We rent pipe inspection equipment to drainage contractors, and our units come back wet, dropped and short of loose parts. We want a tethered camera crawler for sewer pipes that stays in the fleet for years.

1. We will take 100 a year. This is a premium product: days out of service cost us more than the purchase price.
2. One crawler must work in round pipes from 250 to 900 mm, refitted at the van with ordinary hand keys. In 800 and 900 mm pipes the camera must sit at the pipe's centre. Its height need not change during a run.
3. Fitted for large pipes, with the camera at its lowest: at most 600 mm long, 460 mm wide and 430 mm high. At most 30 kg, for two people to lift.
4. In that fit, pull 120 N of tether drag along a level pipe at 14 m/min, and turn on the spot.
5. The camera must see ahead, look up to 120 degrees away from ahead in any direction, and circle a joint within 10 seconds. Crews must change it without tools.
6. IP68, for 10 m of water, with warning of a leak before water enters.
7. It must survive a 1,000 N haul by rope, along the pipe or 30 degrees upward; a 250 N hand on the camera; and a 100 mm drop onto two wheels.
8. Our tethers end in an M26 x 1.5 coupling nut and a six-way contact face: 60 V DC, RS-485 and video. Continuous draw at most 125 W; short peaks may reach 5 A.
9. Our 33 kHz receivers must find it from the street.
10. Our own workshop must be able to replace tyres, seals and motors.
11. The maker should be a machine builder with general machining, sheet work, welding, printing and assembly, and with suppliers for castings, mouldings, gears, heat treatment, finishing and electronics.

**Design reasoning**

**What the pipe asks for**

Two jobs pull apart. A 250 mm pipe wants a narrow, low machine; a 900 mm pipe wants tall wheels and a raised camera. I start with a narrow body that runs in the small pipe, and add wheels and camera height for the large one.

The pull sets the drive. On 260 mm tyres, 120 N plus about 7 N of rolling drag needs 127 x 0.13 = 16.5 N m, or 8.3 N m a side. Turning on the spot drags four tyres sideways. At 22 kg and a friction of 0.6 that is 216 x 0.6 x 0.136 = 17.6 N m, which two sides 334 mm apart supply with 53 N each, or 6.9 N m. The straight pull governs.

**A narrow body with one motor a side**

Side by side, two 32 mm motors would widen the body by about 28 mm and push every wheel outward. In tandem they need length, which the wheelbase offers anyway: two motors of 100 mm fit between the bevel drives on a 272 mm wheelbase. The bay is 38 mm wide and the body 76 mm.

Each motor gives 4.8 N m at 40 rpm. A 2:1 bevel pair makes about 9 N m at 20 rpm after its own losses, so both sides pull 18 / 0.13 = 138 N at 16.3 m/min.

The other axle on each side must turn too. A chain stretches and needs a tensioner inside a sealed flank. I use seven idlers of module 1 and 34 teeth: eight centre distances of 34 mm make 272 mm, and the odd number turns both wheels alike. If one wheel takes the whole 13 N m peak, a tooth carries 13 / 0.017 = 765 N over 8 mm of face. The idlers are case-hardened 16MnCr5 on needle bearings. The axles are hardened 420 stainless with their gears cut on them, because their outer ends meet sewage.

The shell is brass. It holds about 0.9 litres of metal: 7.5 kg in brass against 2.4 kg in aluminium. The difference is grip. Pulling 120 N takes a friction of 0.56 at 22 kg, and 0.72 at 17 kg. At 100 a year I mill the shell from solid, which spares casting tools and the risk of porous walls. That asks for pockets with round corners, open toward the cutter.

**Wheels fixed one on another**

Separate wheel sets would mean more loose pieces in a rental van. Instead each wheel is fixed to the one inboard of it: a small solid wheel on the axle's hexagon, a larger one on that, and a spacer hub with a standard 3.00-4 pneumatic tyre outside. Crews take off what the pipe doesn't allow. The spacer hub's M8 bolt is captive. The solid tyres are vulcanised to turned centres; the hubs and rims are turned aluminium.

The price is a long lever. The tyre's middle stands 167 mm from the centre plane, and the two axle bearings stand at 19 and 48 mm. The outer one, a 6205, takes (167 - 19) / 29 = 5.1 times the tyre's force, so its 7.85 kN static rating allows 1,540 N. A 100 mm drop puts 10.8 J into each of two tyres. If a tyre gives 19.2 mm, and the weight's work over those 19.2 mm is added, it peaks near 1,340 N.

**Getting the camera to the centre**

On these tyres, centring in 800 and 900 mm pipes needs a camera axis roughly 360 to 415 mm above the wheels' floor. A motorised lift would add a sealed drive for a setting that stays fixed during the run. Four hand-set links of 172 mm keep the camera level and raise it 66 mm between 30 and 62 degrees, from 349 to 415 mm. That centres it in pipes from about 785 to 900 mm. There the front links meet a stop plate on the pedestal: upright, they would carry the nose 81 mm further ahead, for pipes wider than the brief's.

A hand on the nose can tip the crawler forward. The links' lower pivots therefore stand 58 and 98 mm behind the front axle, on a pedestal of 104 mm whose screws stay in the deck's thick part. At the 900 mm setting the nose is then 96 mm ahead of that axle. With the weight about 120 mm behind it, tipping takes 216 x 120 / 96 = 270 N. A pedestal of 81 mm, with the pivots 41 mm further forward, would let the rear wheels lift at about 190 N.

Friction holds the height. An M8 pivot screw at 12 N m clamps with about 7.5 kN. At a friction of 0.15 and a mean radius of 5.8 mm, eight pivots resist 52 N m. A 250 N hand plus the raised weight asks for about 41 N m near the lowest setting. The links are 4.76 mm stainless plate, laser-cut with reamed bores. The stop is cut from the same plate, and two screws of its own keep it on the pedestal when that comes off. Pedestal and cradle are milled aluminium.

For small pipes the pedestal comes off and the camera plugs into an identical socket on the nose. A sealed spigot, a key pin and a union nut make plugging it in a job for bare hands.

**Looking round a joint**

A pan-and-tilt head would need cable slack for both motions. I rotate the whole head endlessly about the pipe's direction, through a slip ring, and pan the lens 135 degrees each way inside a fork. Together they reach every direction asked for.

Rotation needs about 0.05 N m for the seal and as much again for imbalance. A 0.06 N m micro motor through 28 and 74 teeth gives 0.15 N m and 45 degrees/s, so a circuit takes 8 seconds. Pan needs about 0.05 N m. A 0.03 N m motor on a 20:1 worm gives 0.15 N m, and the worm's lead angle of 4.6 degrees locks it. Slip clutches at 0.5 and 0.2 N m protect both gear trains from hands and knocks.

The head turns on two 6804 bearings only 14 mm apart. A 250 N hand on the very nose loads the front one with 250 x 130.5 / 14 = 2.33 kN, against a static rating of 2.32 to 2.47 kN, depending on the maker. More spacing would lengthen the head. A collar screwed onto the spindle holds them; bonded on, it would shut in the rotation seal behind them.

The head's outer shell is milled and turned from 6061 and anodised; bezels, trunnions and spindle are stainless.

**Keeping water out**

I fill body and head separately to 1.2 bar, above the 1 bar of 10 m of water, and each has a pressure sensor. A leak then shows as lost gas. Each side plate carries about 18,500 mm2 x 0.12 MPa = 2.2 kN, or 185 N for each of 12 M4 screws. Its 1.8 mm O-ring lies in a 1.4 mm groove, squeezed 22 per cent.

**Power and leads**

An isolated converter turns the tether's 60 V into 24 V. The body's boards stand on a tray above the motors. Six cores reach the raised camera through an outside jumper; leads inside the head cross behind a guard that keeps them off the gear. The locating sonde stands outside the rear cover, since brass would screen it.

Motors, bearings, bevel gears, seals, slip ring, camera module, lamps, pneumatic tyres and contact inserts are bought.

**Order of building and repair**

Motors and bevel wheels go in from above, then axles and idlers from the sides, the side plates, and last the wheel bearings and seals. Boards, rear cover and deck follow, then the elevator, camera and wheels, and a pressure check once the wheels clamp the seal sleeves. An axle seal and its sleeve come off once the wheels are off. A motor change also needs the deck, the board tray, both side plates and the idlers over its mount's screws off, which I accept for the narrow body.

**Check against the brief**

- Volume: suited to 100 a year. Cost: not costed. Years of service: not shown; the bare aluminium wheel centres, hubs, rims, pedestal and cradle touch wet stainless steel or brass, and must be anodised.
- Pipes: met. At 250 mm, on both solid wheels, the nose camera sits about 19 mm below centre. Centring at 800 and 900 mm is met; it isn't offered in pipes below about 785 mm. Hex keys of 5 and 6 mm refit it; the pedestal's loose screws and washers must be made captive.
- Size: met, 532 x 416 x 386 mm of 600 x 460 x 430 with the camera lowest, and about 555 mm long over the jumper's bend.
- Mass: met by estimate, 22 kg and no more than about 25.5 kg of 30.
- Pull, speed and turning: to be tested. The motors' rating gives 138 N at 16.3 m/min against the 127 N needed, but idlers and axle seals take a share, and slime may cost grip. If pull falls short, the 16 per cent of spare speed allows a slower gearbox. On the solid wheels speed falls to about 8 m/min.
- View: met, 135 degrees against 120 and 8 seconds against 10. Tool-free camera change: to be tested with wet gloves, as the union nut is smooth; it needs a knurl.
- IP68 and leak warning: to be tested. Missed in the elevator's socket collar, which has neither gas nor sensor and must be potted.
- Haul: the upward pull bends the tow bar to about 135 MPa at its counterbore, against 205 MPa yield; met. Hauling also drives the motors, and two resistors burn up to 75 W. Long hauls in a dry pipe are to be tested for heat.
- Hand on the camera: to be tested. On the elevator the rear wheels stay down by the sum, which gives 270 N to tip the crawler against the hand's 250 N. With the camera in the nose socket less than half of that tips it forward, so someone could fall with the camera. There the head's underside is only about 100 mm above the floor, or 40 on solid tyres. A foot must be drawn to stop that fall, and whether the head then bears the hand is to be tested. Tipping at the 900 mm setting is to be tested too, and the strength with it: the front bearing has at most 6 per cent in hand, about 4 with the head's own weight and none by some makers' rating, so a stronger one must be drawn, and the pivots' grip rests on friction.
- Drop: to be tested, with about 13 per cent in hand on the bearing at 22 kg on pneumatic tyres, and less at 25.5 kg. Solid tyres give less, and there the bearings may dent; that peak must be worked out before release.
- Tether: connection met. Draw is about 120 W continuous by estimate, too near the 125 W allowed to count as shown, so it must be measured; at peak it is 168 W or under 4 A, of 5.
- Locating: 33 kHz sonde fitted; range to be tested.
- Workshop repair: met for tyres, axle seals and drive motors, though a solid tyre is replaced with its centre and a motor with its mount and bonded pinion. The camera's two motors unscrew once its cheek covers, end cap and lead guard are off. The rotation seal comes out once its collar is unscrewed and the two bearings are pulled; the rotation's zero is then set anew. Missed for the pan seals, which sit behind bonded bushes. Before release, their seats must open toward the fork's slot and still hold them against the gas, though the lens carrier stands only 0.3 mm away, and each of the head's shaft seals must be changed once in the workshop. The model still has the bonded bushes.

There is no brake: gearbox friction must hold it on a slope, which is to be tested. The gas filling is no explosion protection, so the sewer must be tested for gas before and throughout each run, and the supply cut as soon as any shows. Whether the buyer needs a certified crawler is still to be asked.

design.py (build123d, millimetres) builds the pieces and their assembly, and ends with product, the parts list, where each made piece names the folder of its shop programs. Its other words: bodies: what moves as one, the first standing still; joins: how the copies of a body hold; joints: a tree, each at 0 in the pose drawn; stops: copies that meet at the end of a range; loops: pins that close a linkage; couples: gears, screws, belts and cables; rolls: how it runs on the floor; cables: drawn only; order: each copy with the way it comes from, and how far; show: about six seconds of the product at work; along: threaded on before the wire is fixed; yearly: how many are made in a year; spec: the ratings, loads, sizes and flows of such a product; drives: what moves each axis; tools: tool points with their payload. Part 1 of 4:

FILE: design.py
"""Tethered sewer inspection crawler on pneumatic tyres, with a hand-set elevator and a pan-and-rotate camera.

x runs along the axles, y toward the tail, z up. Pieces of the body are drawn about the middle of the front axle,
pieces on an axle along z from the crawler's centre plane, and pieces of the camera about the pan axis.
"""
import math
from functools import cache

from build123d import *


# ---- Threads and fits
PITCH = {1.6: 0.35, 2: 0.4, 3: 0.5, 4: 0.7, 5: 0.8, 6: 1, 8: 1.25, 10: 1.5}
CLEAR = {1.6: 1.8, 2: 2.4, 3: 3.4, 4: 4.5, 5: 5.5, 6: 6.6, 8: 9}
CAP_HEAD = {1.6: (3, 1.5), 2: (3.8, 1.5), 3: (5.5, 2.5), 4: (7, 3), 5: (8.5, 4), 6: (10, 5), 8: (13, 6)}  # ISO 4762: head, key
SUNK_HEAD = 2.24  # ISO 10642: head over thread
M3_WASHER, M8_WASHER, M8_SPRING_WASHER = (3.2, 7, 0.5), (8.4, 16, 1.6), (8.1, 12.7, 2, 0.6)  # ISO 7089 and DIN 7980
SEAT, SLIP, LEAD = 0.02, 0.05, 0.4  # interference of a pin's or a bearing's seat, clearance, lead-in chamfer
SLIDE, BOND = 0.01, 0.03  # play of the one ring of each bearing that slides, and of a bonded or soldered seat
CORD, GROOVE_W, GROOVE_DEEP = 1.8, 2.4, 1.4  # face seals of the body
FINE_CORD, FINE_GROOVE_W, FINE_GROOVE_DEEP = 1.2, 1.6, 0.9  # face seals of the camera

# ---- Body
AXLE_Z, WHEELBASE = 130, 272
AXLES = (0, WHEELBASE)
CORE_X, PLATE_T = 33, 5
SIDE_X = CORE_X + PLATE_T
BODY_LOW, BODY_TOP, BODY_END = -33, 41, 318
NOSE_TIP, NOSE_EDGE, NOSE_CHAMFER = -57, -41, 4
BAY_X, BAY_FLOOR = 19, -30.5  # motor bay
BAY = (-BAY_X, BAY_X, -34, 311, 8.5)
WEB_X = 24.5  # floor of the gear pockets
GEAR_POCKET = (-38, BAY[3], -20.5, 26, 14)
SEAL_OFFSET = 2.8  # from a pocket's wall to the middle of its seal groove
WEB_WINDOWS = [(y, y + 60, z0, z1, 3.5) for y in (40, 106, 172) for z0, z1 in ((7.5, 25.5), (-20, -7.5))]
SIDE_SCREWS = [(-24 + 63 * i, z) for i in range(6) for z in (-27.5, 33.5)]
PLATE_DOWEL, PLATE_DOWELS, DOWEL_SLOT = (6, 12), [(10, 35), (WHEELBASE - 10, 35)], 1.5  # they alone locate a side plate, in a hole and in a slot so much longer
PLATE_DOWEL_DEEP = PLATE_DOWEL[1] - PLATE_T
RIB_YS, RIB_W, RIB_TOP, RIB_THREAD = (80, 192), 18, -25, (3, 5.3)  # across the bay's floor: they lead the brake resistors' heat into both flanks
BAY_WELLS = [(*BAY[:2], y0, y1, BAY[4]) for y0, y1 in zip((BAY[2], *[y + RIB_W / 2 for y in RIB_YS]), (*[y - RIB_W / 2 for y in RIB_YS], BAY[3]))]
SOCKET_Z, SOCKET_SEAT = 6, -48
DECK_THREAD, SIDE_THREAD, COVER_THREAD = (4, 9.5), (4, 8.5), (5, 12.5)  # size and depth
TAIL_WINDOW = (-15, 15, -21, 27, 6.5)
COVER_T, COVER_PILOT, COVER_CHAMFER, COVER_CBORE = 8, 2, 1.5, (9.5, 3)
COVER_BOLTS = [(x, z) for x in (-26, 26) for z in (-25, 33)]
TETHER_Z, TETHER_THREAD, TETHER_L, TETHER_BORE = 13, 20, 44, 14
TETHER_FLANGE, TETHER_FLATS, TETHER_WAIST, TETHER_NUT, TETHER_SUNK = (30, 8), 27, 30, 26, 6  # the nut's thread begins beyond the sonde's end
TETHER_PIN, TETHER_PINS_R, TETHER_KEY = (1.5, 4.5), 5, (3, 2.5, 5.8)  # the key enters the plug before the pins do
SONDE_Z, SONDE_THREAD, SONDE_L = -12, 10, 28

# ---- Deck
FLANGE_TOP, DECK_TOP, DECK_PILOT = 45, 50, 3
STRIP_X, STRIP_FRONT, STRIP_CHAMFER = 23, -39, 4.5
COVER = (-SIDE_X, SIDE_X, BODY_LOW, FLANGE_TOP, 5)  # the rear cover's outline
DECK_SCREWS = [(x, -33 + 55 * i) for x in (-28, 28) for i in range(7)]
DECK_POCKETS = [(-16, 16, y0, y1, 6.5) for y0, y1 in ((-31, 21), (53, 202), (239, 254))]  # every upright plug stands under the long one
LEAD_LANES = [(x0, x1, 188, 218, 5) for x0, x1 in ((-16, -5), (5, 16))]  # past the lanyard's screw
DECK_POCKET_TOP = 47
PEDESTAL_SCREWS, LANYARD_Y, JUMPER_Y, FILL_Y = (27, 47), 207, 228, 262
LANYARD_END = (-4, -60)  # where the blanking cap lies, from its screw
JUMPER_THREAD, PLUG_THREAD, FILL_THREAD = 14, 16, 8
TOW_BAR, TOW_H, TOW_SUNK, TOW_SCREWS, TOW_EYE = (-10, 10, 273, 385, 3.5), 13, 1.5, (282, 304), 376  # a slot in the deck takes its side load
TOW_CBORE, TOW_HOLE, TOW_CHAMFER = (11, 7), 8, 1
DECK_TAPPED = [(PEDESTAL_SCREWS, DECK_TOP, 6, 8.5), (TOW_SCREWS, DECK_TOP - TOW_SUNK, 6, 7.5), ((LANYARD_Y,), DECK_TOP, 3, 6)]  # blind, on the centre line: stations, top, size, depth
PILOT_PLAY = 0.15  # round the covers' pilots

# ---- Drive
GEAR_M, GEAR_TEETH, IDLERS, BACKLASH = 1, 34, 7, 0.1
GEAR_X = (WEB_X + 0.25, CORE_X - 0.25)
IDLER_YS = [GEAR_M * GEAR_TEETH * (i + 1) for i in range(IDLERS)]
IDLER_HOLES = (8, 5, 10.3)  # count, diameter, pitch radius
PIN_D, PIN_L, PIN_EDGE = 8, 16, 0.3  # hardened h5 pins, flush with the bay's wall; each idler runs on an HK0808
NEEDLE_BEARING_BORE = 8  # shaft diameter, inside the needles
NEEDLE_BEARING_OD = 12  # outside diameter, once pressed in
NEEDLE_BEARING_L = 8  # width
NEEDLE_BEARING_NEEDLE = 1.5  # needle diameter
NEEDLE_BEARING_N = 15  # needles
NEEDLE_BEARING_WALL = 0.5  # cup wall
IDLER_BORE = NEEDLE_BEARING_OD - 0.015  # N6, as a drawn cup asks
PIN_REST, PIN_REST_DEEP, PIN_LAND = PIN_D + 0.1, BAY_X + PIN_L - CORE_X + 0.8, 7  # the side plate backs the pins up under overload, on lands that reach so far round them
RELIEF_START, RELIEF_DEEP = 31, 3
PLATE_RELIEFS = [*[(RELIEF_START, WHEELBASE - RELIEF_START, z0, z1, 3.5) for z0, z1 in ((PIN_LAND, 25.5), (-20, -PIN_LAND))],
                 *[(y0 + PIN_LAND, y1 - PIN_LAND, -2 * PIN_LAND, 2 * PIN_LAND, 3.5) for y0, y1 in zip(IDLER_YS, IDLER_YS[1:])]]
BEVEL_M, PINION_TEETH, CROWN_TEETH, BEVEL_FACE = 1.25, 18, 36, 8
PINION_HUB, PINION_BUSH_D, PINION_BUSH_L = 15, 17, 5  # the hub runs in the mount, and spares the gearbox the teeth's side force
APEX_X = -2  # each motor lies so far off the centre line, away from its bevel wheel
CROWN_X, STUB_D, STUB_FLATS = (6.5, 13.5), 12, 10
# An NJ202 (C0 10.2 kN) and a 6205 (7.85 kN), 29 apart, take 4.1 and 5.1 times a pneumatic tyre's force, and so bear 1540 N on it: a drop of 100 onto two wheels gives 1340 N.
# The 6205 locates the axle: its outer ring is pressed in behind a snap ring, and the hub bolt clamps its inner ring through the seal's sleeve.
INNER_BEARING, OUTER_BEARING, AXLE_SEAL = (15, 35, 11), (25, 52, 15), (35, 52, 7)
ROLLER_RACE, ROLLER_RIBS, ROLLER_L = 19.3, (21.9, 27.7), 7  # the NJ202's inner raceway, the diameters of its inner and outer ribs, its rollers' length
INNER_X, OUTER_X, HOUSING_END = WEB_X - INNER_BEARING[2], 40.5, 64.3
OUTER_END, WHEEL_SNAP_RING = OUTER_X + OUTER_BEARING[2], (48.7, 53.3, 1.5, 8)  # SB 52
SLEEVE_LEAD, SLEEVE_SEAL, SLEEVE_GROOVE = (1.5, 2.8), (22.6, 1.5), (59, 61)  # the lips' lead-in: rise and length; the O-ring under the sleeve: root and cord, and its groove
BEARING_CUP_D, BEARING_CUP_FLANGE, BEARING_CUP_LIP = 37.4, (40, 1.5), (30, 1)
HOUSING_D, HOUSING_SUNK, HOUSING_THROAT, HOUSING_RIB, PLATE_HOLE = 57, 3, 51, (46, 2), 42
SEAT_FLATS, SEAT_D, SEAT_X, AXLE_START, AXLE_END, AXLE_COLLAR = 15, 17, 65, CROWN_X[0] + 0.2, 72, (19, 31)  # the axle ends in a hexagon
JOURNAL_END, AXLE_HOLLOW = SEAT_X - 0.5, 28  # the wheel seats on the sleeve; the hub bolt's hole is drilled on to this station
END_FLOAT = 0.15  # of a shaft between two bearings
AXLE_FITS = (STUB_D - 0.03, INNER_BEARING[0] + 0.01, OUTER_BEARING[0] - SLIDE)  # stub and both journals
AXLE_THREADS = ((5, 10.5), (10, 19.5))  # size and depth in the stub and in the wheel end
MOTOR_D, MOTOR_L, MOTOR_PILOT, MOTOR_PILOT_DEEP, MOTOR_PCD, MOTOR_SHAFT = 32, 100, 20, 2.5, 26, 8
MOTOR_Y, MOUNT_T, MOUNT_TOP, MOUNT_THREAD, TRAY_THREAD = 34, 8, 19, (3, 7.5), (3, 5)
MOUNT_Y, MOUNT_CORNER = MOTOR_Y - MOUNT_T / 2, 7  # the brake resistor's lead passes a corner
MOUNT_SCREWS = [(y, z) for y in (MOUNT_Y, WHEELBASE - MOUNT_Y) for z in (-14.5, 14.5)]

# ---- Boards
TRAY, TRAY_T, TRAY_WINDOW, TRAY_SCREW_X = (-18, 18, 25, 256, 3), 1.9, (-13, 13, 125, 145, 3), 5
TRAY_TONGUE = (-5, 282)  # it passes the rear bevel wheel
STANDOFF_D, STANDOFF_L = 4.2, 5
BOARD_W, BOARD_T, BOARD_Z = 36, 1.6, MOUNT_TOP + STANDOFF_L
CONTROL_L, CONTROL_Y, CONTROL_HOLES = 98, 75, [(-14, -45), (14, -45), (0, -3), (0, 45)]
DRIVER_L, DRIVER_YS, DRIVER_HOLES = 36, (162, 199), [(-14, -14), (14, 14)]
POWER_L, POWER_Y, POWER_HOLES = 62, 250, [(-14, -27), (14, -27), (14, 27)]
STANDOFFS = [(x, at + y) for at, holes in ((CONTROL_Y, CONTROL_HOLES), *[(y, DRIVER_HOLES) for y in DRIVER_YS], (POWER_Y, POWER_HOLES)) for x, y in holes]
CONTROL_PLUGS = {"nose": (-11, -9), "encoder 1": (-13, 8), "sonde": (-13, 18), "driver 1": (-13, 27), "supply": (-13, 38),
                 "deck": (13, -6), "tether": (13, 9), "encoder 2": (13, 24), "driver 2": (13, 38)}
DRIVER_PLUGS = {"motor": (-3.3, -13), "signal": (-13, -5), "supply": (10.3, -13)}
BRIDGE_AT, THERMAL_PAD = (-2, -1), (14, 14, 3.5)  # the pad leads the bridge's 1.3 W (2.7 at its limit) into the tray, and is squeezed to 3.1
POWER_PLUGS = {"converter": (5, 19), "brake": (-4.5, 22), "driver 1": (-6, -23), "driver 2": (6, -23), "control": (-14, -16)}
CONVERTER, CONVERTER_AT = (22.9, 58.4, 10.2), (6, 276)  # a low eighth-brick, under the rear bearing cups; it loses its heat through the bay's floor
RESISTOR, RESISTOR_HOLE, RESISTOR_LEGS, RESISTOR_X = (21, 16, 5), (3.6, 5.5), (4, 10), 4  # TO-247: body; its hole, and how far from the end; its legs' length and spacing; where its screw stands

# ---- Solid wheels
SMALL_X, SMALL_R, SMALL_GROOVES, SMALL_SEAT = (43, 65), (57, 42), 24, 36
SMALL_FACE, HUB_WASHER = AXLE_END + 0.5, (10.5, 30, 2.5)  # outer face of the web; ISO 7093
STACK_PCR, STACK_BARREL = 28, (64.5, 68)  # four M5 draw the large wheel's barrel onto the small one's spigot
DRAIN_D, DRAIN_PCR = 9, 26  # both webs let the spacer hub and the barrel run empty
SMALL_RIM = (SMALL_X[0] - 2, SMALL_X[1] + 2)  # the centre stands out of the rubber, where the mould closes on it
LARGE_X, LARGE_R, LARGE_GROOVES, LARGE_SEAT, LARGE_LIP = (71, 88), (71, 64), 32, 47, 52
TREAD_GROOVE, SMALL_DEEP, LARGE_DEEP = 3, (3, 3), (1.5, 4)  # a groove's width, and its depth inboard and outboard
CENTRE_WALL, LARGE_LIP_X = 2, (LARGE_X[0] - 1, LARGE_X[0] + 1)  # both tyres are vulcanised onto their centres: 13 N m shear the large one's bond by 0.05 MPa
CLAMP_T, CLAMP_PCR, CLAMP_WEB, LARGE_WEB = 3, 41.5, 4, 3.5

# ---- Pneumatic wheels; the rim takes a 3.00-4 tyre
TYRE_X, TYRE_R, CROWN_R, TREAD_DEEP, TYRE_HALF, TYRE_WALL = 167, 130, 44, 2.5, 38, 4.5
TREAD_PITCHES, TREAD_GAP = 36, 1.8
TREAD_STEP, TREAD_EDGE, SHOULDER = 13.5, 58, 62  # degrees round the crown: from row to row, to the grooves' end, to the sidewall
TREAD_SAG, SIDEWALL_RINGS = 0.4, [(101, 37.1), (98.5, 37.4), (96, 37.7), (93.5, 37.8), (69, 33.3)]  # sag: a block's flat top under the crown
TIE_HALF, TIE_SUNK = 0.8, (0.8, 2.1)  # a low tie bar joins each block to the next: half its width in degrees, its top and its foot under the tread
LUG_BREAK, LUG_END, SIPE, SIPE_PITCH = 1.5, 8.5, (1, 5, 0.4), 3.4  # a shoulder lug, from its row's line: where it falls away and where it ends; two sipes run down it
BEAD_R, BEAD_HALF, RIM_R, RIM_FLANGE, RIM_WALL = 50, 30, 61, 5, 2
HUB_R, HUB_X = 35.5, 90
# The spacer hub is open toward the large wheel, and stands on it with its barrel and with a column round the bolt. One hexagon centres and drives it.
HUB_FLOOR, HUB_WALL, HUB_MOUTH, HUB_FLANGE, HUB_COLUMN = 132.5, 2, 36, 9, (14, 23)
DRIVE_FLATS, DRIVE_PLAY, DRIVE_D, DRIVE_L, DRIVE_CORNER = 15, 0.1, 16.5, 7, 1.7
WHEEL_BOLT, KEEPER_L = (8, 50, 12, 6.2), 6  # size, length, thread and waist: the bolt and its washers stay in the hub, behind a short thread
RIM_DISH, CUP_R, CUP_WALL, RIM_FLOOR, RIM_PCR, RIM_HOLE = 185, 36, 2, 157, 24, 31
RIM_JOINT, RIM_GAP, RIM_SEAT, RIM_PILOT, RIM_BOSS, RIM_WEB = 180, 0.2, TYRE_X - BEAD_HALF - 1, 3, 29.5, 3.5
RIM_FACE = TYRE_X + BEAD_HALF + RIM_FLANGE
VALVE_R, VALVE_X, VALVE_HOLE, VALVE_END, VALVE_BOOT = 22, 163, 11, 208, (10.4, 16)
VALVE_SLOT = (RIM_HOLE / 2 - 7, BEAD_R - 4, -VALVE_HOLE / 2, VALVE_HOLE / 2, 5)  # open toward the hub
VALVE_SLOT_L = VALVE_X + VALVE_HOLE / 2 - RIM_SEAT + RIM_PILOT
RIM_SCALLOP, RIM_SCALLOP_L = (18.5, 40, -11, 11, 5), RIM_FLOOR - RIM_WEB - RIM_SEAT - 1  # in the boss, between the screws

# ---- Camera sockets
SOCKET_THREAD, COUPLING_THREAD, SOCKET_PITCH = 30, 36, 1.5
NECK_D, NECK_L, BARREL_D, BARREL_END, COUPLING_L, SOCKET_TAIL = 38, 18, 45, 45, 9, 11
PORT_CORD, PORT_L, PORT_ROOT, PORT_MOUTH, PORT_LEAD = 2, 3.2, 2.4, 0.7, 0.6  # O-ring in a thread's undercut: under and over the thread, lead-in
BARREL_GROOVES = (27, 37)
INSERT_D, INSERT_L, INSERT_SUNK, SOCKET_THROAT, SOCKET_BORE = 20, 12, 7.5, 18, 24
# The camera plugs in on a sealed spigot and a key pin, which takes the rotation drive's torque. A union nut holds it; the O-ring under the nut keeps that from running back.
KEY_PIN, KEY_R, KEY_HOLE, COUPLING_FLANGE, NUT_MOUTH = (3, 8), 13.5, (3.1, 5.5), 33, 1.1
SPIGOT_L, SPIGOT_SEAL, SPIGOT_GROOVE = 7, (17.5, 1.5), (2.5, 4.5)  # O-ring: root and cord; its groove from the shoulder
INSERT_Z = BARREL_END + COUPLING_L - INSERT_SUNK - INSERT_L
CONTACT_RADII = [1.2 * i for i in range(6)]  # rings meet the camera's spring pins
NOSE_RING_D, NOSE_RING_BORE, NOSE_RING_L, NOSE_RING_PRESS = 58, 47, 12, 0.08
CAP_D, CAP_L, CAP_DEEP = 42, 14, 11.5

# ---- Elevator
PEDESTAL_X, PEDESTAL_Y, PEDESTAL_H, PEDESTAL_BLOCK, PEDESTAL_WEB, PEDESTAL_CHAMFER, PEDESTAL_EDGE = 25, (12, 116), 75, 25, 9.5, 5, 0.5
WEB_HOLE, PIVOT_SUNK = (57, 34, 10), 9  # a two-leg bridle from this hole and the tow eye lowers the crawler level
BUSH_D = 10
PIVOT_Y, PIVOT_PITCH, PIVOT_DEEP = 58, 40, 13.5  # so far back that a hand on the raised camera's nose leaves the rear wheels down
LINK_L, LINK_W, LINK_T, LINK_ANGLE, FRICTION_T = 172, 20, 4.76, 30, 0.5
LIFT_TOP, LIFT_STOP_START, LIFT_STOP_SCREWS, LIFT_STOP_THREAD = 62, 19, [(x, 37) for x in (-13, 13)], (4, 8.5)  # the links' angle for 900 mm pipes, where the stop ends their travel
CRADLE_Y, CRADLE_LOW, CRADLE_TOP, CAMERA_Z, CRADLE_GAP, CRADLE_FACET = (-9, 56), -13, 39.5, 20.5, 1.5, 11
CRADLE_SCREWS, CRADLE_SCREW_SEAT, CRADLE_THREAD, CRADLE_CBORE = [(x, 27) for x in (-19.5, 19.5)], 27, (5, 10.5), 9
COLLAR_D, COLLAR_L, COLLAR_MOUTH, COLLAR_RECESS, TUBE_D, TUBE_L, TUBE_END_D, TUBE_END_L = 53, 38, 44, 12, 30, 85, 22, 24
COLLAR_BORE, COLLAR_FLOOR, JUMPER_TAPPED, TUBE_END_SUNK = 20, 6, 15, 10  # the tube's end is pushed in without turning, after its lead is joined
COLLAR_SCREW, COLLAR_SCREW_Z, COLLAR_SCREW_ANGLES = (4, 5), -TUBE_L + TUBE_END_SUNK / 2, (180, 270)
BOOT_D, BOOT_STIFF, BOOT_L, BOOT_TAIL, BOOT_LEANS, JUMPER_D = 26, 34, 56, 20, (30, 15), 8

# ---- Camera head
HEAD_R, SLOT_Z, SLOT_BACK, SLOT_FILLET = 37, 15, 58, 5
CHEEK_END, HOUSING_BACK, HEAD_BACK, COUPLING_END = 87, 93, 102, 118
SEAM_Z, SEAM_DEEP = 22, 0.4  # the fine line round each cheek
TINE_X, TINE_TOP, TINE_FILLET = 24.5, 22, 3.5
CHEEK_POCKETS = [((-17, 17, -17, 79, 17, 5), 30.5), ((-11, 11, -11, 76, 11, 5), 33)]
CHEEK_SEAL = (-19, 19, -19, 81, 19, 7)
CHEEK_SCREWS = [(0, -22.3)] + [(x, y) for x in (-22.3, 22.3) for y in (10, 46, 82.5)]
SKIRT_SCREWS = [(x, y) for x in (-27.5, 27.5) for y in (62.5, 70.5, 78.5)]
CHEEK_SEAT, SKIRT_SEAT, CHEEK_HOLE, CHEEK_CBORE, CHEEK_PLAY = 24.5, 18.5, 2.2, 4.2, 0.1
FINE_THREAD, SKIRT_THREAD, WINDOW_DEEP, SLOT_DEEP, RELIEF_UNDER_BOARD = (2, 4.6), (2, 5.2), 10, 12, 1
HEAD_THREAD, HEAD_BORE, HEAD_WALL, END_CAP_FRONT = 40, 39, 62, 76  # M40 x 1
END_CAP_PILOT, END_CAP_HOLES = (50, 2), (4, 3, 29)  # diameter and length; for a pin spanner: diameter, depth, radius
HEAD_VALVE_Y, HEAD_VALVE_SEAT, HEAD_VALVE_HEX, HEAD_VALVE_L, HEAD_VALVE_PORT = 69, (16.5, 6.5), (11, 3), 10, (5, 7.5)  # the head is dried, and filled to 1.2 bar, through a sunken valve
SEAL_LEAD = 1  # every PTFE seal is open toward the gas, and meets its shaft over a cone of 20 degrees, a milled seat over one of 30
TURNED_RISE, MILLED_RISE = (SEAL_LEAD * math.tan(math.radians(angle)) for angle in (20, 30))
GEAR_WINDOW = (-13.5, 3.5, HEAD_WALL, END_CAP_FRONT, 3.5)  # for the pinion, in the upper tine
# The head's leads cross from cheek to cheek behind a guard that covers the whole fixed gear. Every way passes a lead's plug.
GUARD_D, GUARD_T, GUARD_DUCT, GUARD_NOSE, GUARD_RELIEF = HEAD_BORE - 0.2, 2.4, 1.6, (9.2, 11.8), 8.2  # the nose turns the slip ring's rotor; the relief clears the pinion
GUARD_SCREWS, GUARD_THREAD = [(5, z) for z in (-15.5, 15.5)], (2, 4.3)
RING_DUCT, MOTOR_DUCT, DUCT_Y, WALL_RECESS = (-7.3, 2.3), (11, 17), (60.2, 64.2), 26  # the slip ring's way, the motors' way, their slots in the tines
ROLL_M, ROLL_TEETH, ROLL_PINION_TEETH, ROLL_GEAR_Y = 0.5, 74, 28, (65, 69)
ROLL_BEARING, ROLL_BEARING_YS = (20, 32, 7), (END_CAP_FRONT, 90)
ROLL_SHOULDER = ROLL_BEARING_YS[1] + ROLL_BEARING[2]
SPINDLE_SEAL, SPINDLE_SEAL_Y = (23, 28, 3), ROLL_SHOULDER + SEAL_LEAD + 0.3  # a PTFE lip on the stainless spindle, behind the end cap's grit lip; it drags 0.05 N m
NUT_END, SOCKET_FACE = COUPLING_END - 0.5, COUPLING_END - COUPLING_L
FLANGE_Y, PLUG_D, PLUG_Y, SPINDLE_THROAT = NUT_END - CAP_DEEP, 14, 105.5, 10
# Each camera axis drives through a greased slip clutch, so that a knock or a hand can't strip its motor's gears.
ROLL_NUT, ROLL_DISC = (20, 27, 3.5), (20.4, 31.7, 0.4)  # an M20 x 1 nut sets two nested discs to 160 N, to slip at 0.5 N m
ROLL_GEAR_WEB, ROLL_GEAR_RIM, ROLL_COLLAR, ROLL_MAGNET_Y = (69.5, 72), (32, 35.5), (23.8, 28), 73
ROLL_SLEEVE, ROLL_THREAD_END = (22.4, 69.7), 75  # the collar's sleeve, on which the gear runs: diameter and start; one thread takes collar and nut
PAN_DISC, PAN_DISC_ROOM, PAN_CLUTCH_THREAD = (5.2, 10, 0.4), 0.5, (3, 6.5)  # one disc, 200 N, slips at 0.2 N m
SLIP_RING_D, SLIP_RING_L, SLIP_RING_Y, ROTOR_D, ROTOR_Y = 12.5, 20, 77, 5, 72
ROTOR_SLEEVE, GUARD_END = (4.8, 9.5, 4), SLIP_RING_Y - 1  # a soft sleeve joins the rotor to the guard's nose
WORM_M, WORM_D, WORM_WHEEL_TEETH, WORM_HALF, WORM_WHEEL_Z = 0.6, 7.5, 20, 4, (23, 27)
WORM_BEARING, WORM_FLANGE, WORM_ENDS, WORM_BOSS = (3, 7, 3), (8.1, 0.8), (-4.3, 7.6), (4.2, 0.3)  # two F683 take the worm's 33 N of thrust and its side load
FRAME_HALF, FRAME_ARMS, FRAME_ROOM = 4.7, (-11, 4.5, -13, 13), 7.2  # the worm's frame: its walls about the worm, its arms round the wheel
FRAME_SCREWS, FRAME_DOWELS = ([(x, y) for y in (-10.7, 10.7)] for x in (1.2, -2.5))
DOWEL, DOWEL_DEEP = (2.5, 8), 4
MICRO_Z, MICRO_FLOOR, PAN_FACE, ROLL_FACE, ROLL_X = 25, 19.8, 15.5, 57.5, -5  # the two micro gear motors
PAN_X = (WORM_D + WORM_M * WORM_WHEEL_TEETH) / 2
MOTOR_SEATS = [(3.3, 17.3, 12.5, 44, 1.7), (4.3, 15.3, -8.6, 16, 1.7), (-11.5, 1.3, 29, 66, 1.7)]
BRACKET_T, BRACKET_Y, BRACKET_X, BRACKET_L = 1.6, (-3, 3.5), (-14, -6.4, 6.4), 13
BRACKET_SCREWS, BRACKET_DOWELS = [(-11.2, -3.7), (-9.2, -7.7)], [(-10.2, z) for z in (-0.5, -10.9)]  # staggered, for their heads
# The bezel is the first thing to meet an obstacle: 1.9 kN at full speed presses the two bronze bushes with 45 MPa. The lower trunnion passes the camera lead's plug.
TRUNNION_D, TRUNNION_SPIGOT, TRUNNION_BORE, PAN_MAGNET = 12, 6.5, 7.2, (9, 14, 3)
PAN_BUSH, PAN_BUSH_Z = (17, 14), (18.5, 20.1, 20.8)  # its seat, and a neck that passes the worm
TRUNNION_THREAD, TRUNNION_SUNK, TRUNNION_COLLAR, TRUNNION_NECK = (10, 0.5), 2.2, (13.4, 20.9, 21.7), (11, 10)  # screwed into the lens carrier on a pilot, by the neck's hexagon
PAN_SEAL, PAN_SEAL_Z, PAN_THROAT = (TRUNNION_D, 15, 2), 15.5, TRUNNION_D + 0.3  # PTFE lips on the trunnions
HEAD_BOARD, HEAD_BOARD_TAB, HEAD_BOARD_T = (-16, 16, 8, 61, 1), (-13, -4, 77), 1
HEAD_BOARD_HOLES, BOARD_RELIEF, TAB_RELIEF = [(-12.8, 11.2), (12.8, 57.8)], (-9.5, 9.5, 10, 59, 3.5), (3.5, 13.5, 65.5, 77.5, 3.5)
HEAD_PLUGS = {"slip ring": (3.5, 57.5), "camera": (8, 16), "pan": (-3, 47), "roll": (11, 47)}

# ---- Lens carrier
PAN_POSE, PAN_TRAVEL = 21, 135
STOP_PIN, STOP_R, STOP_GROOVE = (3, 10), 12, (3.6, 2.3)  # a pin in the lower tine ends the pan before the leads twist
CARRIER_Z, CARRIER_BOSS, CARRIER_SHOULDER, CARRIER_CHAMFER, CARRIER_BACK, BACK_T, BACK_PILOT = 14.7, 25, 2, 1.5, 14, 2.5, 1
CARRIER_POCKET, CARRIER_FLOOR, CARRIER_SEAL = (-17, 17, -9, 9, 3.5), -14, 2.5
BACK_SCREWS = [(x, z) for x in (-22.5, 22.5) for z in (-11, 11)]
BEZEL_D, BEZEL_SEAT, BEZEL_H, BEZEL_THREAD, BEZEL_TAIL, WINDOW_D, LENS_D = 24, -33, 4.5, 18, 8, 14, 12
BEZEL_NOTCHES = (1.6, 1.5, 8.95, -20)  # for a pin spanner, clear of the window's seat: diameter, depth, radius, angle
MODULE_FLANGE, MODULE_SCREWS, MODULE_THREAD = (29, 17, 1.6), [(-11.5, -5.5), (11.5, 5.5)], (3, 5.5)  # they hold the sensor square to the pan axis
LAMP_D, LAMP_BORE, LAMP_L, LAMP_AT, LAMP_SPLAY = 21, 18.5, 6, (22.5, -26.5), 22

UP = (Align.CENTER, Align.CENTER, Align.MIN)
DOWN = (Align.CENTER, Align.CENTER, Align.MAX)
FRONT = Plane((0, 0, 0), x_dir=(1, 0, 0), z_dir=(0, -1, 0))  # sketch x, y are x, z


# ---- Sketches and features that many pieces share
def polygon(plane, *corners):
    """A closed outline. A third number at a corner chamfers it, or rounds it if negative."""
    points, turns = [Vector(c[0], c[1]) for c in corners], []
    for i, (corner, p) in enumerate(zip(corners, points)):
        size = corner[2] if len(corner) > 2 else 0
        a, b = (points[i - 1] - p).normalized(), (points[(i + 1) % len(points)] - p).normalized()
        half = math.radians(a.get_angle(b)) / 2
        leg = size if size >= 0 else -size / math.tan(half)
        turns.append((p + a * leg, p + (a + b).normalized() * -size * (1 / math.sin(half) - 1) if size < 0 else None, p + b * leg))
    with BuildSketch(plane) as sketch:
        with BuildLine():
            for i, (start, middle, end) in enumerate(turns):
                if (start - turns[i - 1][2]).length > 1e-6:
                    Line(turns[i - 1][2], start)
                if middle is not None:
                    ThreePointArc(start, middle, end)
                elif (end - start).length > 1e-6:
                    Line(start, end)
        make_face()
    return sketch.sketch


def section(*corners):
    """Half the section of a turned piece, as (radius, z) corners."""
    return polygon(Plane.XZ, *corners)


def rounded(plane, box, grow=0):
    """A rounded rectangle (u0, u1, v0, v1, radius); a sixth number is another radius at v1."""
    u0, u1, v0, v1 = box[0] - grow, box[1] + grow, box[2] - grow, box[3] + grow
    low, high = -box[4] - grow, -box[-1] - grow
    return polygon(plane, (u0, v0, low), (u1, v0, low), (u1, v1, high), (u0, v1, high))


def band(plane, box, grow, width):
    """The outline of a seal groove round a rounded rectangle."""
    with BuildSketch(plane) as sketch:
        add(rounded(Plane.XY, box, grow + width / 2))
        add(rounded(Plane.XY, box, grow - width / 2), mode=Mode.SUBTRACT)
    return sketch.sketch


def at(point, normal):
    return Location(Plane(point, z_dir=normal))


def hole(d, depth):
    Cylinder(d / 2, depth, align=DOWN, mode=Mode.SUBTRACT)


def sunk(d):
    """A countersink of 90 degrees, d across."""
    Cone(0, d / 2, d / 2, align=DOWN, mode=Mode.SUBTRACT)


def lead_in(d):
    """The chamfer at the mouth of a shallow hole."""
    Cone(d / 2 - LEAD, d / 2 + LEAD, 2 * LEAD, align=DOWN, mode=Mode.SUBTRACT)


def tapped(d, depth):
    """A blind coarse thread, drilled two pitches deeper."""
    hole(d, depth)
    hole(d - PITCH[d], depth + 2 * PITCH[d])


def hexagon(z, flats):
    with BuildSketch(Plane.XY.offset(z)) as sketch:
        RegularPolygon(flats / 2, 6, major_radius=False)
    return sketch.sketch


def cut_hexagon(z, flats, d, length):
    """Six flats on a round of diameter d, from z up."""
    with Locations((0, 0, z)), PolarLocations((flats + d) / 2, 6, 30):
        Box(d, d, length, align=UP, mode=Mode.SUBTRACT)


def polar(r, angle):
    return r * math.cos(angle), r * math.sin(angle)


def ring_of(radius, z, start):
    """Four points on a pitch circle."""
    return [(*[round(v, 3) for v in polar(radius, math.radians(start + 90 * i))], z) for i in range(4)]


def involute(module, teeth, r, backlash):
    """Half a tooth's angle at radius r, for 20 degrees of pressure angle."""
    pressure = math.radians(20)
    roll = math.acos(min(module * teeth / 2 * math.cos(pressure) / r, 1))
    return (math.pi / 2 - backlash / module / 2) / teeth + math.tan(pressure) - pressure - math.tan(roll) + roll


def gear(z, module, teeth, turn=0):
    """The outline of a spur gear, with a tooth on x."""
    pitch = module * teeth / 2
    root, tip = pitch - 1.25 * module, pitch + module
    foot = max(root, pitch * math.cos(math.radians(20)))
    radii = (foot, (foot + tip) / 2, tip)
    halves = [involute(module, teeth, r, 2 * BACKLASH * module) for r in radii]
    with BuildSketch(Plane.XY.offset(z).rotated((0, 0, turn))) as sketch:
        with BuildLine():
            for i in range(teeth):
                a, b = 2 * math.pi * i / teeth, 2 * math.pi * (i + 1) / teeth
                for side in (-1, 1):
                    ThreePointArc(*[polar(r, a + side * h) for r, h in zip(radii, halves)])
                    if foot > root:
                        Line(polar(root, a + side * halves[0]), polar(foot, a + side * halves[0]))
                ThreePointArc(polar(tip, a - halves[2]), polar(tip, a), polar(tip, a + halves[2]))
                Line(polar(root, a + halves[0]), polar(root, b - halves[0]))
        make_face()
    return sketch.sketch


def port(thread, z, way, mouth=PORT_MOUTH):
    """Corners of a female socket thread's mouth at z, with the O-ring's seat; the hole runs along way."""
    return [((thread + mouth) / 2, z, PORT_LEAD), ((thread + mouth) / 2, z + way * PORT_L), (thread / 2, z + way * PORT_L)]


def spigot(z):
    """Corners of a sealed spigot for a bore of 20, from its shoulder at z."""
    r, root, (front, back) = (INSERT_D - SLIP) / 2, SPIGOT_SEAL[0] / 2, SPIGOT_GROOVE
    return [(r, z), (r, z + front), (root, z + front), (root, z + back), (r, z + back), (r, z + SPIGOT_L, 0.6)]


def undercut(thread, z, way):
    """Corners of the undercut behind a male socket thread, from its shoulder at z."""
    return [((thread - PORT_ROOT) / 2, z), ((thread - PORT_ROOT) / 2, z + way * PORT_L), (thread / 2, z + way * PORT_L)]


# ---- Body
def flank(x=0):
    with BuildSketch(Plane.YZ.offset(x)) as sketch:
        with BuildLine():
            ThreePointArc((NOSE_EDGE, BODY_TOP), (NOSE_TIP, (BODY_TOP + BODY_LOW) / 2), (NOSE_EDGE, BODY_LOW))
            Polyline((NOSE_EDGE, BODY_LOW), (BODY_END, BODY_LOW), (BODY_END, BODY_TOP), (NOSE_EDGE, BODY_TOP))
        make_face()
    return sketch.sketch


def make_body():
    with BuildPart() as body:
        extrude(flank(), CORE_X, both=True)
        top = Plane.XY.offset(BODY_TOP)
        extrude(rounded(top, BAY), BODY_TOP - RIB_TOP, dir=(0, 0, -1), mode=Mode.SUBTRACT)
        for well in BAY_WELLS:
            extrude(rounded(Plane.XY.offset(RIB_TOP), well), RIB_TOP - BAY_FLOOR, dir=(0, 0, -1), mode=Mode.SUBTRACT)
        with Locations(*[(RESISTOR_X, y, RIB_TOP) for y in RIB_YS]):
            tapped(*RIB_THREAD)
        extrude(band(top, BAY, SEAL_OFFSET, GROOVE_W), GROOVE_DEEP, dir=(0, 0, -1), mode=Mode.SUBTRACT)
        with Locations(*[(x, y, BODY_TOP) for x, y in DECK_SCREWS]):
            tapped(*DECK_THREAD)
        for side in (1, -1):
            face, inward, outward = Plane.YZ.offset(side * CORE_X), (-side, 0, 0), (side, 0, 0)
            extrude(rounded(face, GEAR_POCKET), CORE_X - WEB_X, dir=inward, mode=Mode.SUBTRACT)
            extrude(band(face, GEAR_POCKET, SEAL_OFFSET, GROOVE_W), GROOVE_DEEP, dir=inward, mode=Mode.SUBTRACT)
            for window in WEB_WINDOWS:
                extrude(rounded(face, window), CORE_X - BAY_X, dir=inward, mode=Mode.SUBTRACT)
            with Locations(*[at((side * CORE_X, y, z), outward) for y, z in SIDE_SCREWS]):
                tapped(*SIDE_THREAD)
            with Locations(*[at((side * CORE_X, y, z), outward) for y, z in PLATE_DOWELS]):
                hole(PLATE_DOWEL[0] - SEAT, PLATE_DOWEL_DEEP)
                hole(PLATE_DOWEL[0] - 0.2, PLATE_DOWEL_DEEP + 1)
                lead_in(PLATE_DOWEL[0])
            with Locations(*[at((side * WEB_X, y, 0), outward) for y in AXLES]):
                hole(BEARING_CUP_D, WEB_X - BAY_X + 1)
                hole(BEARING_CUP_FLANGE[0] + 0.2, BEARING_CUP_FLANGE[1])
            with Locations(*[at((side * WEB_X, y, 0), outward) for y in IDLER_YS]):
                hole(PIN_D - SEAT, WEB_X - BAY_X)
                sunk(PIN_D + 2 * LEAD)
            with Locations(*[at((side * WEB_X, y, z), outward) for y, z in MOUNT_SCREWS]):
                hole(CLEAR[3], WEB_X - BAY_X)
                sunk(3 * SUNK_HEAD)
        with Locations(at((0, NOSE_TIP, SOCKET_Z), (0, -1, 0))):
            hole(NOSE_RING_D, SOCKET_SEAT - NOSE_TIP)
            hole(SOCKET_THREAD + PORT_MOUTH, SOCKET_SEAT - NOSE_TIP + PORT_L)
            hole(SOCKET_THREAD, BAY[2] + BAY[4] - NOSE_TIP)
        with Locations(at((0, SOCKET_SEAT, SOCKET_Z), (0, -1, 0))):
            sunk(SOCKET_THREAD + PORT_MOUTH + 2 * PORT_LEAD)
        extrude(rounded(FRONT.offset(-BODY_END), TAIL_WINDOW), BODY_END - BAY[3] + BAY[4], dir=(0, -1, 0), mode=Mode.SUBTRACT)
        with Locations(*[at((x, BODY_END, z), (0, 1, 0)) for x, z in COVER_BOLTS]):
            tapped(*COVER_THREAD)
    return body.part


def dowel_slot(x):
    with BuildSketch(Plane.YZ.offset(x)) as sketch:
        with Locations(PLATE_DOWELS[1]):
            SlotCenterToCenter(DOWEL_SLOT, PLATE_DOWEL[0] + SEAT)
    return sketch.sketch


@cache
def make_left_plate():
    with BuildPart() as plate:
        extrude(flank(CORE_X), PLATE_T, dir=(1, 0, 0))
        chamfer(plate.faces().sort_by(Axis.X)[-1].edges().filter_by(GeomType.CIRCLE), NOSE_CHAMFER)
        with Locations(*[at((SIDE_X, y, z), (1, 0, 0)) for y, z in SIDE_SCREWS]):
            hole(CLEAR[4], PLATE_T)
            sunk(4 * SUNK_HEAD)
        with Locations(*[at((SIDE_X, y, 0), (1, 0, 0)) for y in AXLES]):
            hole(PLATE_HOLE, PLATE_T)
            hole(HOUSING_D, HOUSING_SUNK)
        with Locations(*[at((CORE_X, y, 0), (-1, 0, 0)) for y in IDLER_YS]):
            hole(PIN_REST, PIN_REST_DEEP)
            lead_in(PIN_D)
        with Locations(at((CORE_X, *PLATE_DOWELS[0]), (-1, 0, 0))):
            hole(PLATE_DOWEL[0] + SEAT, PLATE_T)
            lead_in(PLATE_DOWEL[0])
        extrude(dowel_slot(CORE_X), PLATE_T, dir=(1, 0, 0), mode=Mode.SUBTRACT)
        for relief in PLATE_RELIEFS:
            extrude(rounded(Plane.YZ.offset(CORE_X), relief), RELIEF_DEEP, dir=(1, 0, 0), mode=Mode.SUBTRACT)
    return plate.part


def make_right_plate():
    with BuildPart() as plate:
        add(mirror(make_left_plate(), Plane.YZ, mode=Mode.PRIVATE))
    return plate.part


def make_deck_plate():
    with BuildPart() as deck:
        extrude(rounded(Plane.XY.offset(BODY_TOP), (-CORE_X, CORE_X, NOSE_EDGE, BODY_END, 0)), FLANGE_TOP - BODY_TOP, dir=(0, 0, 1))
        extrude(rounded(Plane.XY.offset(FLANGE_TOP), (-STRIP_X, STRIP_X, STRIP_FRONT, BODY_END, STRIP_X, 0)), DECK_TOP - FLANGE_TOP, dir=(0, 0, 1))
        chamfer(deck.faces().sort_by(Axis.Z)[-1].edges().sort_by(Axis.Y)[:-1], STRIP_CHAMFER)
        under = Plane.XY.offset(BODY_TOP - DECK_PILOT)
        extrude(rounded(under, BAY, -PILOT_PLAY), DECK_PILOT, dir=(0, 0, 1))
        for pocket in DECK_POCKETS + LEAD_LANES:
            extrude(rounded(under, pocket), DECK_POCKET_TOP - under.origin.Z, dir=(0, 0, 1), mode=Mode.SUBTRACT)
        with Locations(*[(x, y, FLANGE_TOP) for x, y in DECK_SCREWS]):
            hole(CLEAR[4], FLANGE_TOP - BODY_TOP)
            sunk(4 * SUNK_HEAD)
        extrude(rounded(Plane.XY.offset(DECK_TOP), TOW_BAR, SLIP), TOW_SUNK, dir=(0, 0, -1), mode=Mode.SUBTRACT)
        for stations, top, d, depth in DECK_TAPPED:
            with Locations(*[(0, y, top) for y in stations]):
                tapped(d, depth)
        for y, d in ((JUMPER_Y, JUMPER_THREAD), (FILL_Y, FILL_THREAD)):
            with Locations((0, y, DECK_TOP)):
                hole(d, DECK_TOP - under.origin.Z)
    return deck.part


def make_rear_cover():
    with BuildPart() as cover:
        face = FRONT.offset(-BODY_END)
        extrude(rounded(face, COVER), COVER_T, dir=(0, 1, 0))
        chamfer(cover.faces().sort_by(Axis.Y)[-1].edges(), COVER_CHAMFER)
        extrude(rounded(face, TAIL_WINDOW, -PILOT_PLAY), COVER_PILOT, dir=(0, -1, 0))
        extrude(band(face, TAIL_WINDOW, SEAL_OFFSET, GROOVE_W), GROOVE_DEEP, dir=(0, 1, 0), mode=Mode.SUBTRACT)
        back = BODY_END + COVER_T
        with Locations(*[at((x, back, z), (0, 1, 0)) for x, z in COVER_BOLTS]):
            hole(CLEAR[5], COVER_T)
            hole(*COVER_CBORE)
        with Locations(at((0, back, TETHER_Z), (0, 1, 0))):
            hole(TETHER_THREAD, COVER_T + COVER_PILOT)
            hole(TETHER_THREAD + PORT_MOUTH, PORT_L)
            sunk(TETHER_THREAD + PORT_MOUTH + 2 * PORT_LEAD)
        with Locations(at((0, back, SONDE_Z), (0, 1, 0))):
            hole(SONDE_THREAD, COVER_T + COVER_PILOT)
    return cover.part


def make_tether_socket():  # takes the tether's M26 x 1.5 coupling nut
    flange, high, waist, floor = TETHER_FLANGE[0] / 2, TETHER_FLANGE[1], TETHER_NUT / 2 - 1.3, TETHER_L - TETHER_SUNK - INSERT_L
    with BuildPart() as socket:
        revolve(section((TETHER_BORE / 2, -SOCKET_TAIL), (TETHER_THREAD / 2, -SOCKET_TAIL, 1), *undercut(TETHER_THREAD, 0, -1)[::-1], (flange, 0, LEAD), (flange, high, 1),
                        (waist, high), (waist, TETHER_WAIST), (TETHER_NUT / 2, TETHER_WAIST), (TETHER_NUT / 2, TETHER_L, 1), (INSERT_D / 2, TETHER_L, LEAD), (INSERT_D / 2, floor),
                        (TETHER_BORE / 2, floor)), Axis.Z)
        with Locations((0, flange, 0), (0, -flange, 0)):
            Box(2 * flange, 2 * flange - TETHER_FLATS, high, align=UP, mode=Mode.SUBTRACT)
    return socket.part


def make_tow_bar():
    with BuildPart() as bar:
        extrude(rounded(Plane.XY, TOW_BAR), TOW_H, dir=(0, 0, 1))
        chamfer(bar.faces().sort_by(Axis.Z)[-1].edges(), TOW_CHAMFER)
        with Locations(*[(0, y, TOW_H) for y in TOW_SCREWS]):
            hole(CLEAR[6], TOW_H)
            hole(*TOW_CBORE)
        with Locations((0, TOW_EYE, TOW_H)):
            hole(TOW_HOLE, TOW_H)
            sunk(TOW_HOLE + 2 * TOW_CHAMFER)
    return bar.part


def make_nose_ring():
    r = (NOSE_RING_D + NOSE_RING_PRESS) / 2
    with BuildPart() as ring:
        revolve(section((NOSE_RING_BORE / 2, 0), (r, 0, 0.6), (r, NOSE_RING_L, 3), (NOSE_RING_BORE / 2, NOSE_RING_L, 0.6)), Axis.Z)
    return ring.part


def make_camera_socket():
    r, end = BARREL_D / 2, BARREL_END + COUPLING_L
    grooves = [corner for z in BARREL_GROOVES for corner in ((r, z), (r - 1.2, z), (r - 1.2, z + 2), (r, z + 2))]
    with BuildPart() as socket:
        revolve(section((SOCKET_BORE / 2, -SOCKET_TAIL), (SOCKET_THREAD / 2, -SOCKET_TAIL, 1), *undercut(SOCKET_THREAD, 0, -1)[::-1], (NECK_D / 2, 0, LEAD),
                        (NECK_D / 2, NECK_L), (r, NECK_L, 1), *grooves, (r, BARREL_END, 1.5), *undercut(COUPLING_THREAD, BARREL_END, 1),
                        (COUPLING_THREAD / 2, end, 1), (INSERT_D / 2, end, PORT_LEAD), (INSERT_D / 2, INSERT_Z), (SOCKET_THROAT / 2, INSERT_Z),
                        (SOCKET_THROAT / 2, INSERT_Z - 2), (SOCKET_BORE / 2, INSERT_Z - 2)), Axis.Z)
        with Locations((0, KEY_R, end)):
            hole(*KEY_HOLE)
            sunk(KEY_HOLE[0] + 2 * LEAD)
    return socket.part

def coupling(z, way, mouth=PORT_MOUTH):
    """Corners of the female camera coupling, from its mouth at z."""
    relief, floor = z + way * (CAP_DEEP - 2.5), z + way * CAP_DEEP
    return [*port(COUPLING_THREAD, z, way, mouth), (COUPLING_THREAD / 2, relief), (COUPLING_THREAD / 2 + 0.25, relief), (COUPLING_THREAD / 2 + 0.25, floor)]


def make_socket_cap():
    with BuildPart() as cap:
        revolve(section((0, CAP_L), (CAP_D / 2, CAP_L, 1.5), (CAP_D / 2, 0, 0.5), *coupling(0, 1), (0, CAP_DEEP)), Axis.Z)
    return cap.part


# ---- Drive
def make_axle():
    stub, inner, journal, small, large = (d / 2 for d in AXLE_FITS + AXLE_COLLAR)
    root, (front, back), bolt = SLEEVE_SEAL[0] / 2, SLEEVE_GROOVE, AXLE_THREADS[1][0]
    with BuildPart() as axle:
        revolve(section((0, AXLE_START), (stub, AXLE_START, LEAD), (stub, CROWN_X[1]), (inner, CROWN_X[1], LEAD), (inner, WEB_X), (small, WEB_X), (small, GEAR_X[0]),
                        (large, GEAR_X[0]), (large, OUTER_X, LEAD), (journal, OUTER_X), (journal, front), (root, front), (root, back), (journal, back),
                        (journal, JOURNAL_END, 1), (SEAT_D / 2, JOURNAL_END), (SEAT_D / 2, AXLE_END, 1), (0, AXLE_END)), Axis.Z)
        extrude(gear(GEAR_X[0], GEAR_M, GEAR_TEETH), GEAR_X[1] - GEAR_X[0], dir=(0, 0, 1))
        with Locations(*[(0, side * (STUB_FLATS - SLIP + STUB_D) / 2, CROWN_X[1]) for side in (1, -1)]):
            Box(STUB_D, STUB_D, CROWN_X[1], align=DOWN, mode=Mode.SUBTRACT)
        cut_hexagon(JOURNAL_END, SEAT_FLATS - SLIP, SEAT_D, AXLE_END - JOURNAL_END)
        for end, size in zip((at((0, 0, AXLE_START), (0, 0, -1)), Pos(0, 0, AXLE_END)), AXLE_THREADS):
            with Locations(end):
                tapped(*size)
        with Locations((0, 0, AXLE_END)):
            hole(bolt - PITCH[bolt], AXLE_END - AXLE_HOLLOW)
    return axle.part


def make_seal_sleeve():
    """The axle seal's track, which is changed with the seal."""
    bore, r, (rise, length) = (OUTER_BEARING[0] + SEAT) / 2, AXLE_SEAL[0] / 2, SLEEVE_LEAD
    with BuildPart() as sleeve:
        revolve(section((bore, OUTER_END, 0.8), (r - rise, OUTER_END), (r, OUTER_END + length), (r, SEAT_X), (bore, SEAT_X)), Axis.Z)
    return sleeve.part


def make_idler():
    width, (count, d, radius) = GEAR_X[1] - GEAR_X[0], IDLER_HOLES
    with BuildPart() as idler:
        extrude(gear(GEAR_X[0], GEAR_M, GEAR_TEETH), width, dir=(0, 0, 1))
        with Locations((0, 0, GEAR_X[1])):
            hole(IDLER_BORE, width)
            sunk(NEEDLE_BEARING_OD + 2 * LEAD)
            with PolarLocations(radius, count, 180 / count):
                hole(d, width)
    return idler.part


def make_bearing_cup():
    bore, r, flange, lip = (INNER_BEARING[1] + SLIDE) / 2, (BEARING_CUP_D - BOND) / 2, BEARING_CUP_FLANGE[0] / 2, BEARING_CUP_LIP[0] / 2
    floor, seat = INNER_X - END_FLOAT, WEB_X - BEARING_CUP_FLANGE[1]
    start = floor - BEARING_CUP_LIP[1]
    with BuildPart() as cup:
        revolve(section((lip, start), (r, start, LEAD), (r, seat), (flange, seat), (flange, WEB_X), (bore, WEB_X, LEAD), (bore, floor), (lip, floor)), Axis.Z)
    return cup.part


def make_bearing_housing():  # its seat is bored to size once it is soldered into the side plate
    bore, r, throat, rib, groove = (d / 2 for d in (OUTER_BEARING[1] - SEAT, HOUSING_D - BOND, HOUSING_THROAT, HOUSING_RIB[0], WHEEL_SNAP_RING[1]))
    start, step, ring = SIDE_X - HOUSING_SUNK, OUTER_X - HOUSING_RIB[1], OUTER_END + WHEEL_SNAP_RING[2] + 0.1
    with BuildPart() as housing:
        revolve(section((throat, start), (r, start), (r, HOUSING_END, LEAD), (bore, HOUSING_END, 0.8), (bore, ring), (groove, ring), (groove, OUTER_END), (bore, OUTER_END),
                        (bore, OUTER_X), (rib, OUTER_X), (rib, step), (throat, step)), Axis.Z)
    return housing.part


def motor_screws():
    return [polar(MOTOR_PCD / 2, math.radians(45 + 90 * i)) for i in range(4)]


def make_motor_mount():
    half = BAY_X - SLIP
    with BuildPart() as mount:
        extrude(polygon(FRONT.offset(-MOTOR_Y), (-half, BAY_FLOOR, MOUNT_CORNER), (half, BAY_FLOOR, MOUNT_CORNER), (half, MOUNT_TOP), (-half, MOUNT_TOP)), MOUNT_T, dir=(0, -1, 0))
        with Locations(at((APEX_X, MOTOR_Y, 0), (0, 1, 0))):
            hole(MOTOR_PILOT, MOTOR_PILOT_DEEP)
            hole(PINION_BUSH_D, MOUNT_T)
        with Locations(*[at((APEX_X + x, MOTOR_Y - MOUNT_T, z), (0, -1, 0)) for x, z in motor_screws()]):
            hole(CLEAR[3], MOUNT_T)
            sunk(3 * SUNK_HEAD)
        with Locations(*[at((side * half, y, z), (side, 0, 0)) for side in (1, -1) for y, z in MOUNT_SCREWS[:2]]):
            tapped(*MOUNT_THREAD)
        with Locations(*[(side * TRAY_SCREW_X, MOUNT_Y, MOUNT_TOP) for side in (1, -1)]):
            tapped(*TRAY_THREAD)
    return mount.part


def make_pinion_bush():
    bore, r = (PINION_HUB + 0.06) / 2, (PINION_BUSH_D + 0.04) / 2
    with BuildPart() as bush:
        revolve(section((bore, 0), (r, 0), (r, PINION_BUSH_L, 0.3), (bore, PINION_BUSH_L, 0.3)), Axis.Z)
    return bush.part


def tray_screws():
    return [(side * TRAY_SCREW_X, y) for y in (MOUNT_Y, WHEELBASE - MOUNT_Y) for side in (1, -1)]


def make_board_tray():
    (x0, x1, y0, y1, r), (tongue, end) = TRAY, TRAY_TONGUE
    with BuildPart() as tray:
        extrude(polygon(Plane.XY, *[(x, y, -r) for x, y in ((x0, y0), (x1, y0), (x1, end), (tongue, end), (tongue, y1), (x0, y1))]), TRAY_T, dir=(0, 0, 1))
        extrude(rounded(Plane.XY, TRAY_WINDOW), TRAY_T, dir=(0, 0, 1), mode=Mode.SUBTRACT)
        for places, d in ((STANDOFFS, STANDOFF_D), (tray_screws(), CLEAR[3])):
            with Locations(*[(x, y, TRAY_T) for x, y in places]):
                hole(d, TRAY_T)
    return tray.part


def body_board(length, holes):
    with BuildPart() as board:
        extrude(rounded(Plane.XY, (-BOARD_W / 2, BOARD_W / 2, -length / 2, length / 2, 2)), BOARD_T, dir=(0, 0, 1))
        with Locations(*[(x, y, BOARD_T) for x, y in holes]):
            hole(3.2, BOARD_T)
    return board.part


def make_control_board():
    return body_board(CONTROL_L, CONTROL_HOLES)


def make_driver_board():
    return body_board(DRIVER_L, DRIVER_HOLES)


def make_power_board():
    return body_board(POWER_L, POWER_HOLES)


def make_drive_motor():
    with BuildPart() as motor:
        revolve(section((0, 0), (MOTOR_SHAFT / 2 + 0.05, 0), (MOTOR_SHAFT / 2 + 0.05, 2), (MOTOR_PILOT / 2 - 0.02, 2, 0.3), (MOTOR_PILOT / 2 - 0.02, 0), (MOTOR_D / 2, 0, 0.5),
                        (MOTOR_D / 2, -40, 0.5), (15, -40), (15, 9 - MOTOR_L, 0.5), (13, 9 - MOTOR_L), (13, -MOTOR_L, 1), (0, -MOTOR_L)), Axis.Z)
        with Locations((0, 12, 4 - MOTOR_L)):
            Box(16, 8, 7)  # socket for the motor's and the encoder's plugs
        with Locations(*motor_screws()):
            hole(3, 6)
    return motor.part


def make_drive_motor_shaft():
    with BuildPart() as shaft:
        revolve(section((0, 0.1), (MOTOR_SHAFT / 2, 0.1), (MOTOR_SHAFT / 2, 18, 0.5), (0, 18)), Axis.Z)
        with Locations((0, MOTOR_SHAFT - 1, 3)):
            Box(MOTOR_SHAFT, MOTOR_SHAFT, 18, align=UP, mode=Mode.SUBTRACT)
    return shaft.part


def bevel_gear(teeth, mate, hub_r, hub_z, turn):
    """A straight bevel gear whose apex is the origin."""
    cone = math.atan2(teeth, mate)
    length, virtual = BEVEL_M * teeth / 2 / math.sin(cone), teeth / math.cos(cone)
    inner = 1 - BEVEL_FACE / length

    def heel(h):  # radius and z on the back cone, h above the pitch circle
        return length * math.sin(cone) + h * math.cos(cone), length * math.cos(cone) - h * math.sin(cone)

    gap = []
    for h in (-1.25, -0.5, 0, 0.5, 1, 1.5):
        r, z = heel(h * BEVEL_M)
        gap.append((r / z, math.pi / teeth - involute(BEVEL_M, virtual, (virtual / 2 + h) * BEVEL_M, 3 * BACKLASH) * (virtual / 2 + h) * BEVEL_M / r))
    tip, root = heel(BEVEL_M), heel(-2 * BEVEL_M)
    toe = heel(-1.5 * BEVEL_M)
    front = CROWN_X[0] - APEX_X if teeth > mate else toe[1] * inner
    with BuildPart() as cutter:
        loft([polygon(Plane.XY.offset(z), *[polar(slope * z, side * half) for side in (1, -1) for slope, half in gap[::side]])
              for z in (tip[1] * inner - 1, root[1] + 0.5)], ruled=True)
    with BuildPart() as wheel:
        revolve(section((0, front), (toe[0] * inner, front), (tip[0] * inner, tip[1] * inner), tip, root, (hub_r, root[1]), (hub_r, hub_z), (0, hub_z)), Axis.Z)
        with PolarLocations(0, teeth, turn):
            add(cutter.part, mode=Mode.SUBTRACT)
    return wheel.part


def make_bevel_wheel():  # both bevel gears are bought with their bores finished to order
    with BuildPart() as wheel:
        add(bevel_gear(CROWN_TEETH, PINION_TEETH, AXLE_COLLAR[0] / 2, CROWN_X[1] - APEX_X, 180 / CROWN_TEETH))
        with BuildSketch():
            Circle(STUB_D / 2)
            Rectangle(STUB_D + 1, STUB_FLATS, mode=Mode.INTERSECT)
        extrude(amount=CROWN_X[1] - APEX_X, mode=Mode.SUBTRACT)
    return wheel.part


def make_bevel_pinion():
    with BuildPart() as pinion:
        add(bevel_gear(PINION_TEETH, CROWN_TEETH, PINION_HUB / 2, MOTOR_Y - 3, 0))
        with BuildSketch():
            Circle((MOTOR_SHAFT + SLIP) / 2)
            with Locations((0, MOTOR_SHAFT - 1 + SLIP / 2)):
                Rectangle(MOTOR_SHAFT, MOTOR_SHAFT, mode=Mode.SUBTRACT)
        extrude(amount=MOTOR_Y, mode=Mode.SUBTRACT)
    return pinion.part


# ---- Wheels
def cut_tread(stations, radii, depths, count):
    """Cross grooves of a solid tyre's conical tread."""
    (z0, z1), (r0, r1) = stations, (r - deep for r, deep in zip(radii, depths))
    slope, out = (r1 - r0) / (z1 - z0), radii[0] + 2
    with BuildPart() as groove:
        extrude(section((r0 - slope, z0 - 1), (out, z0 - 1), (out, z1 + 3), (r1 + 3 * slope, z1 + 3)), TREAD_GROOVE / 2, both=True)
    with PolarLocations(0, count):
        add(groove.part, mode=Mode.SUBTRACT)
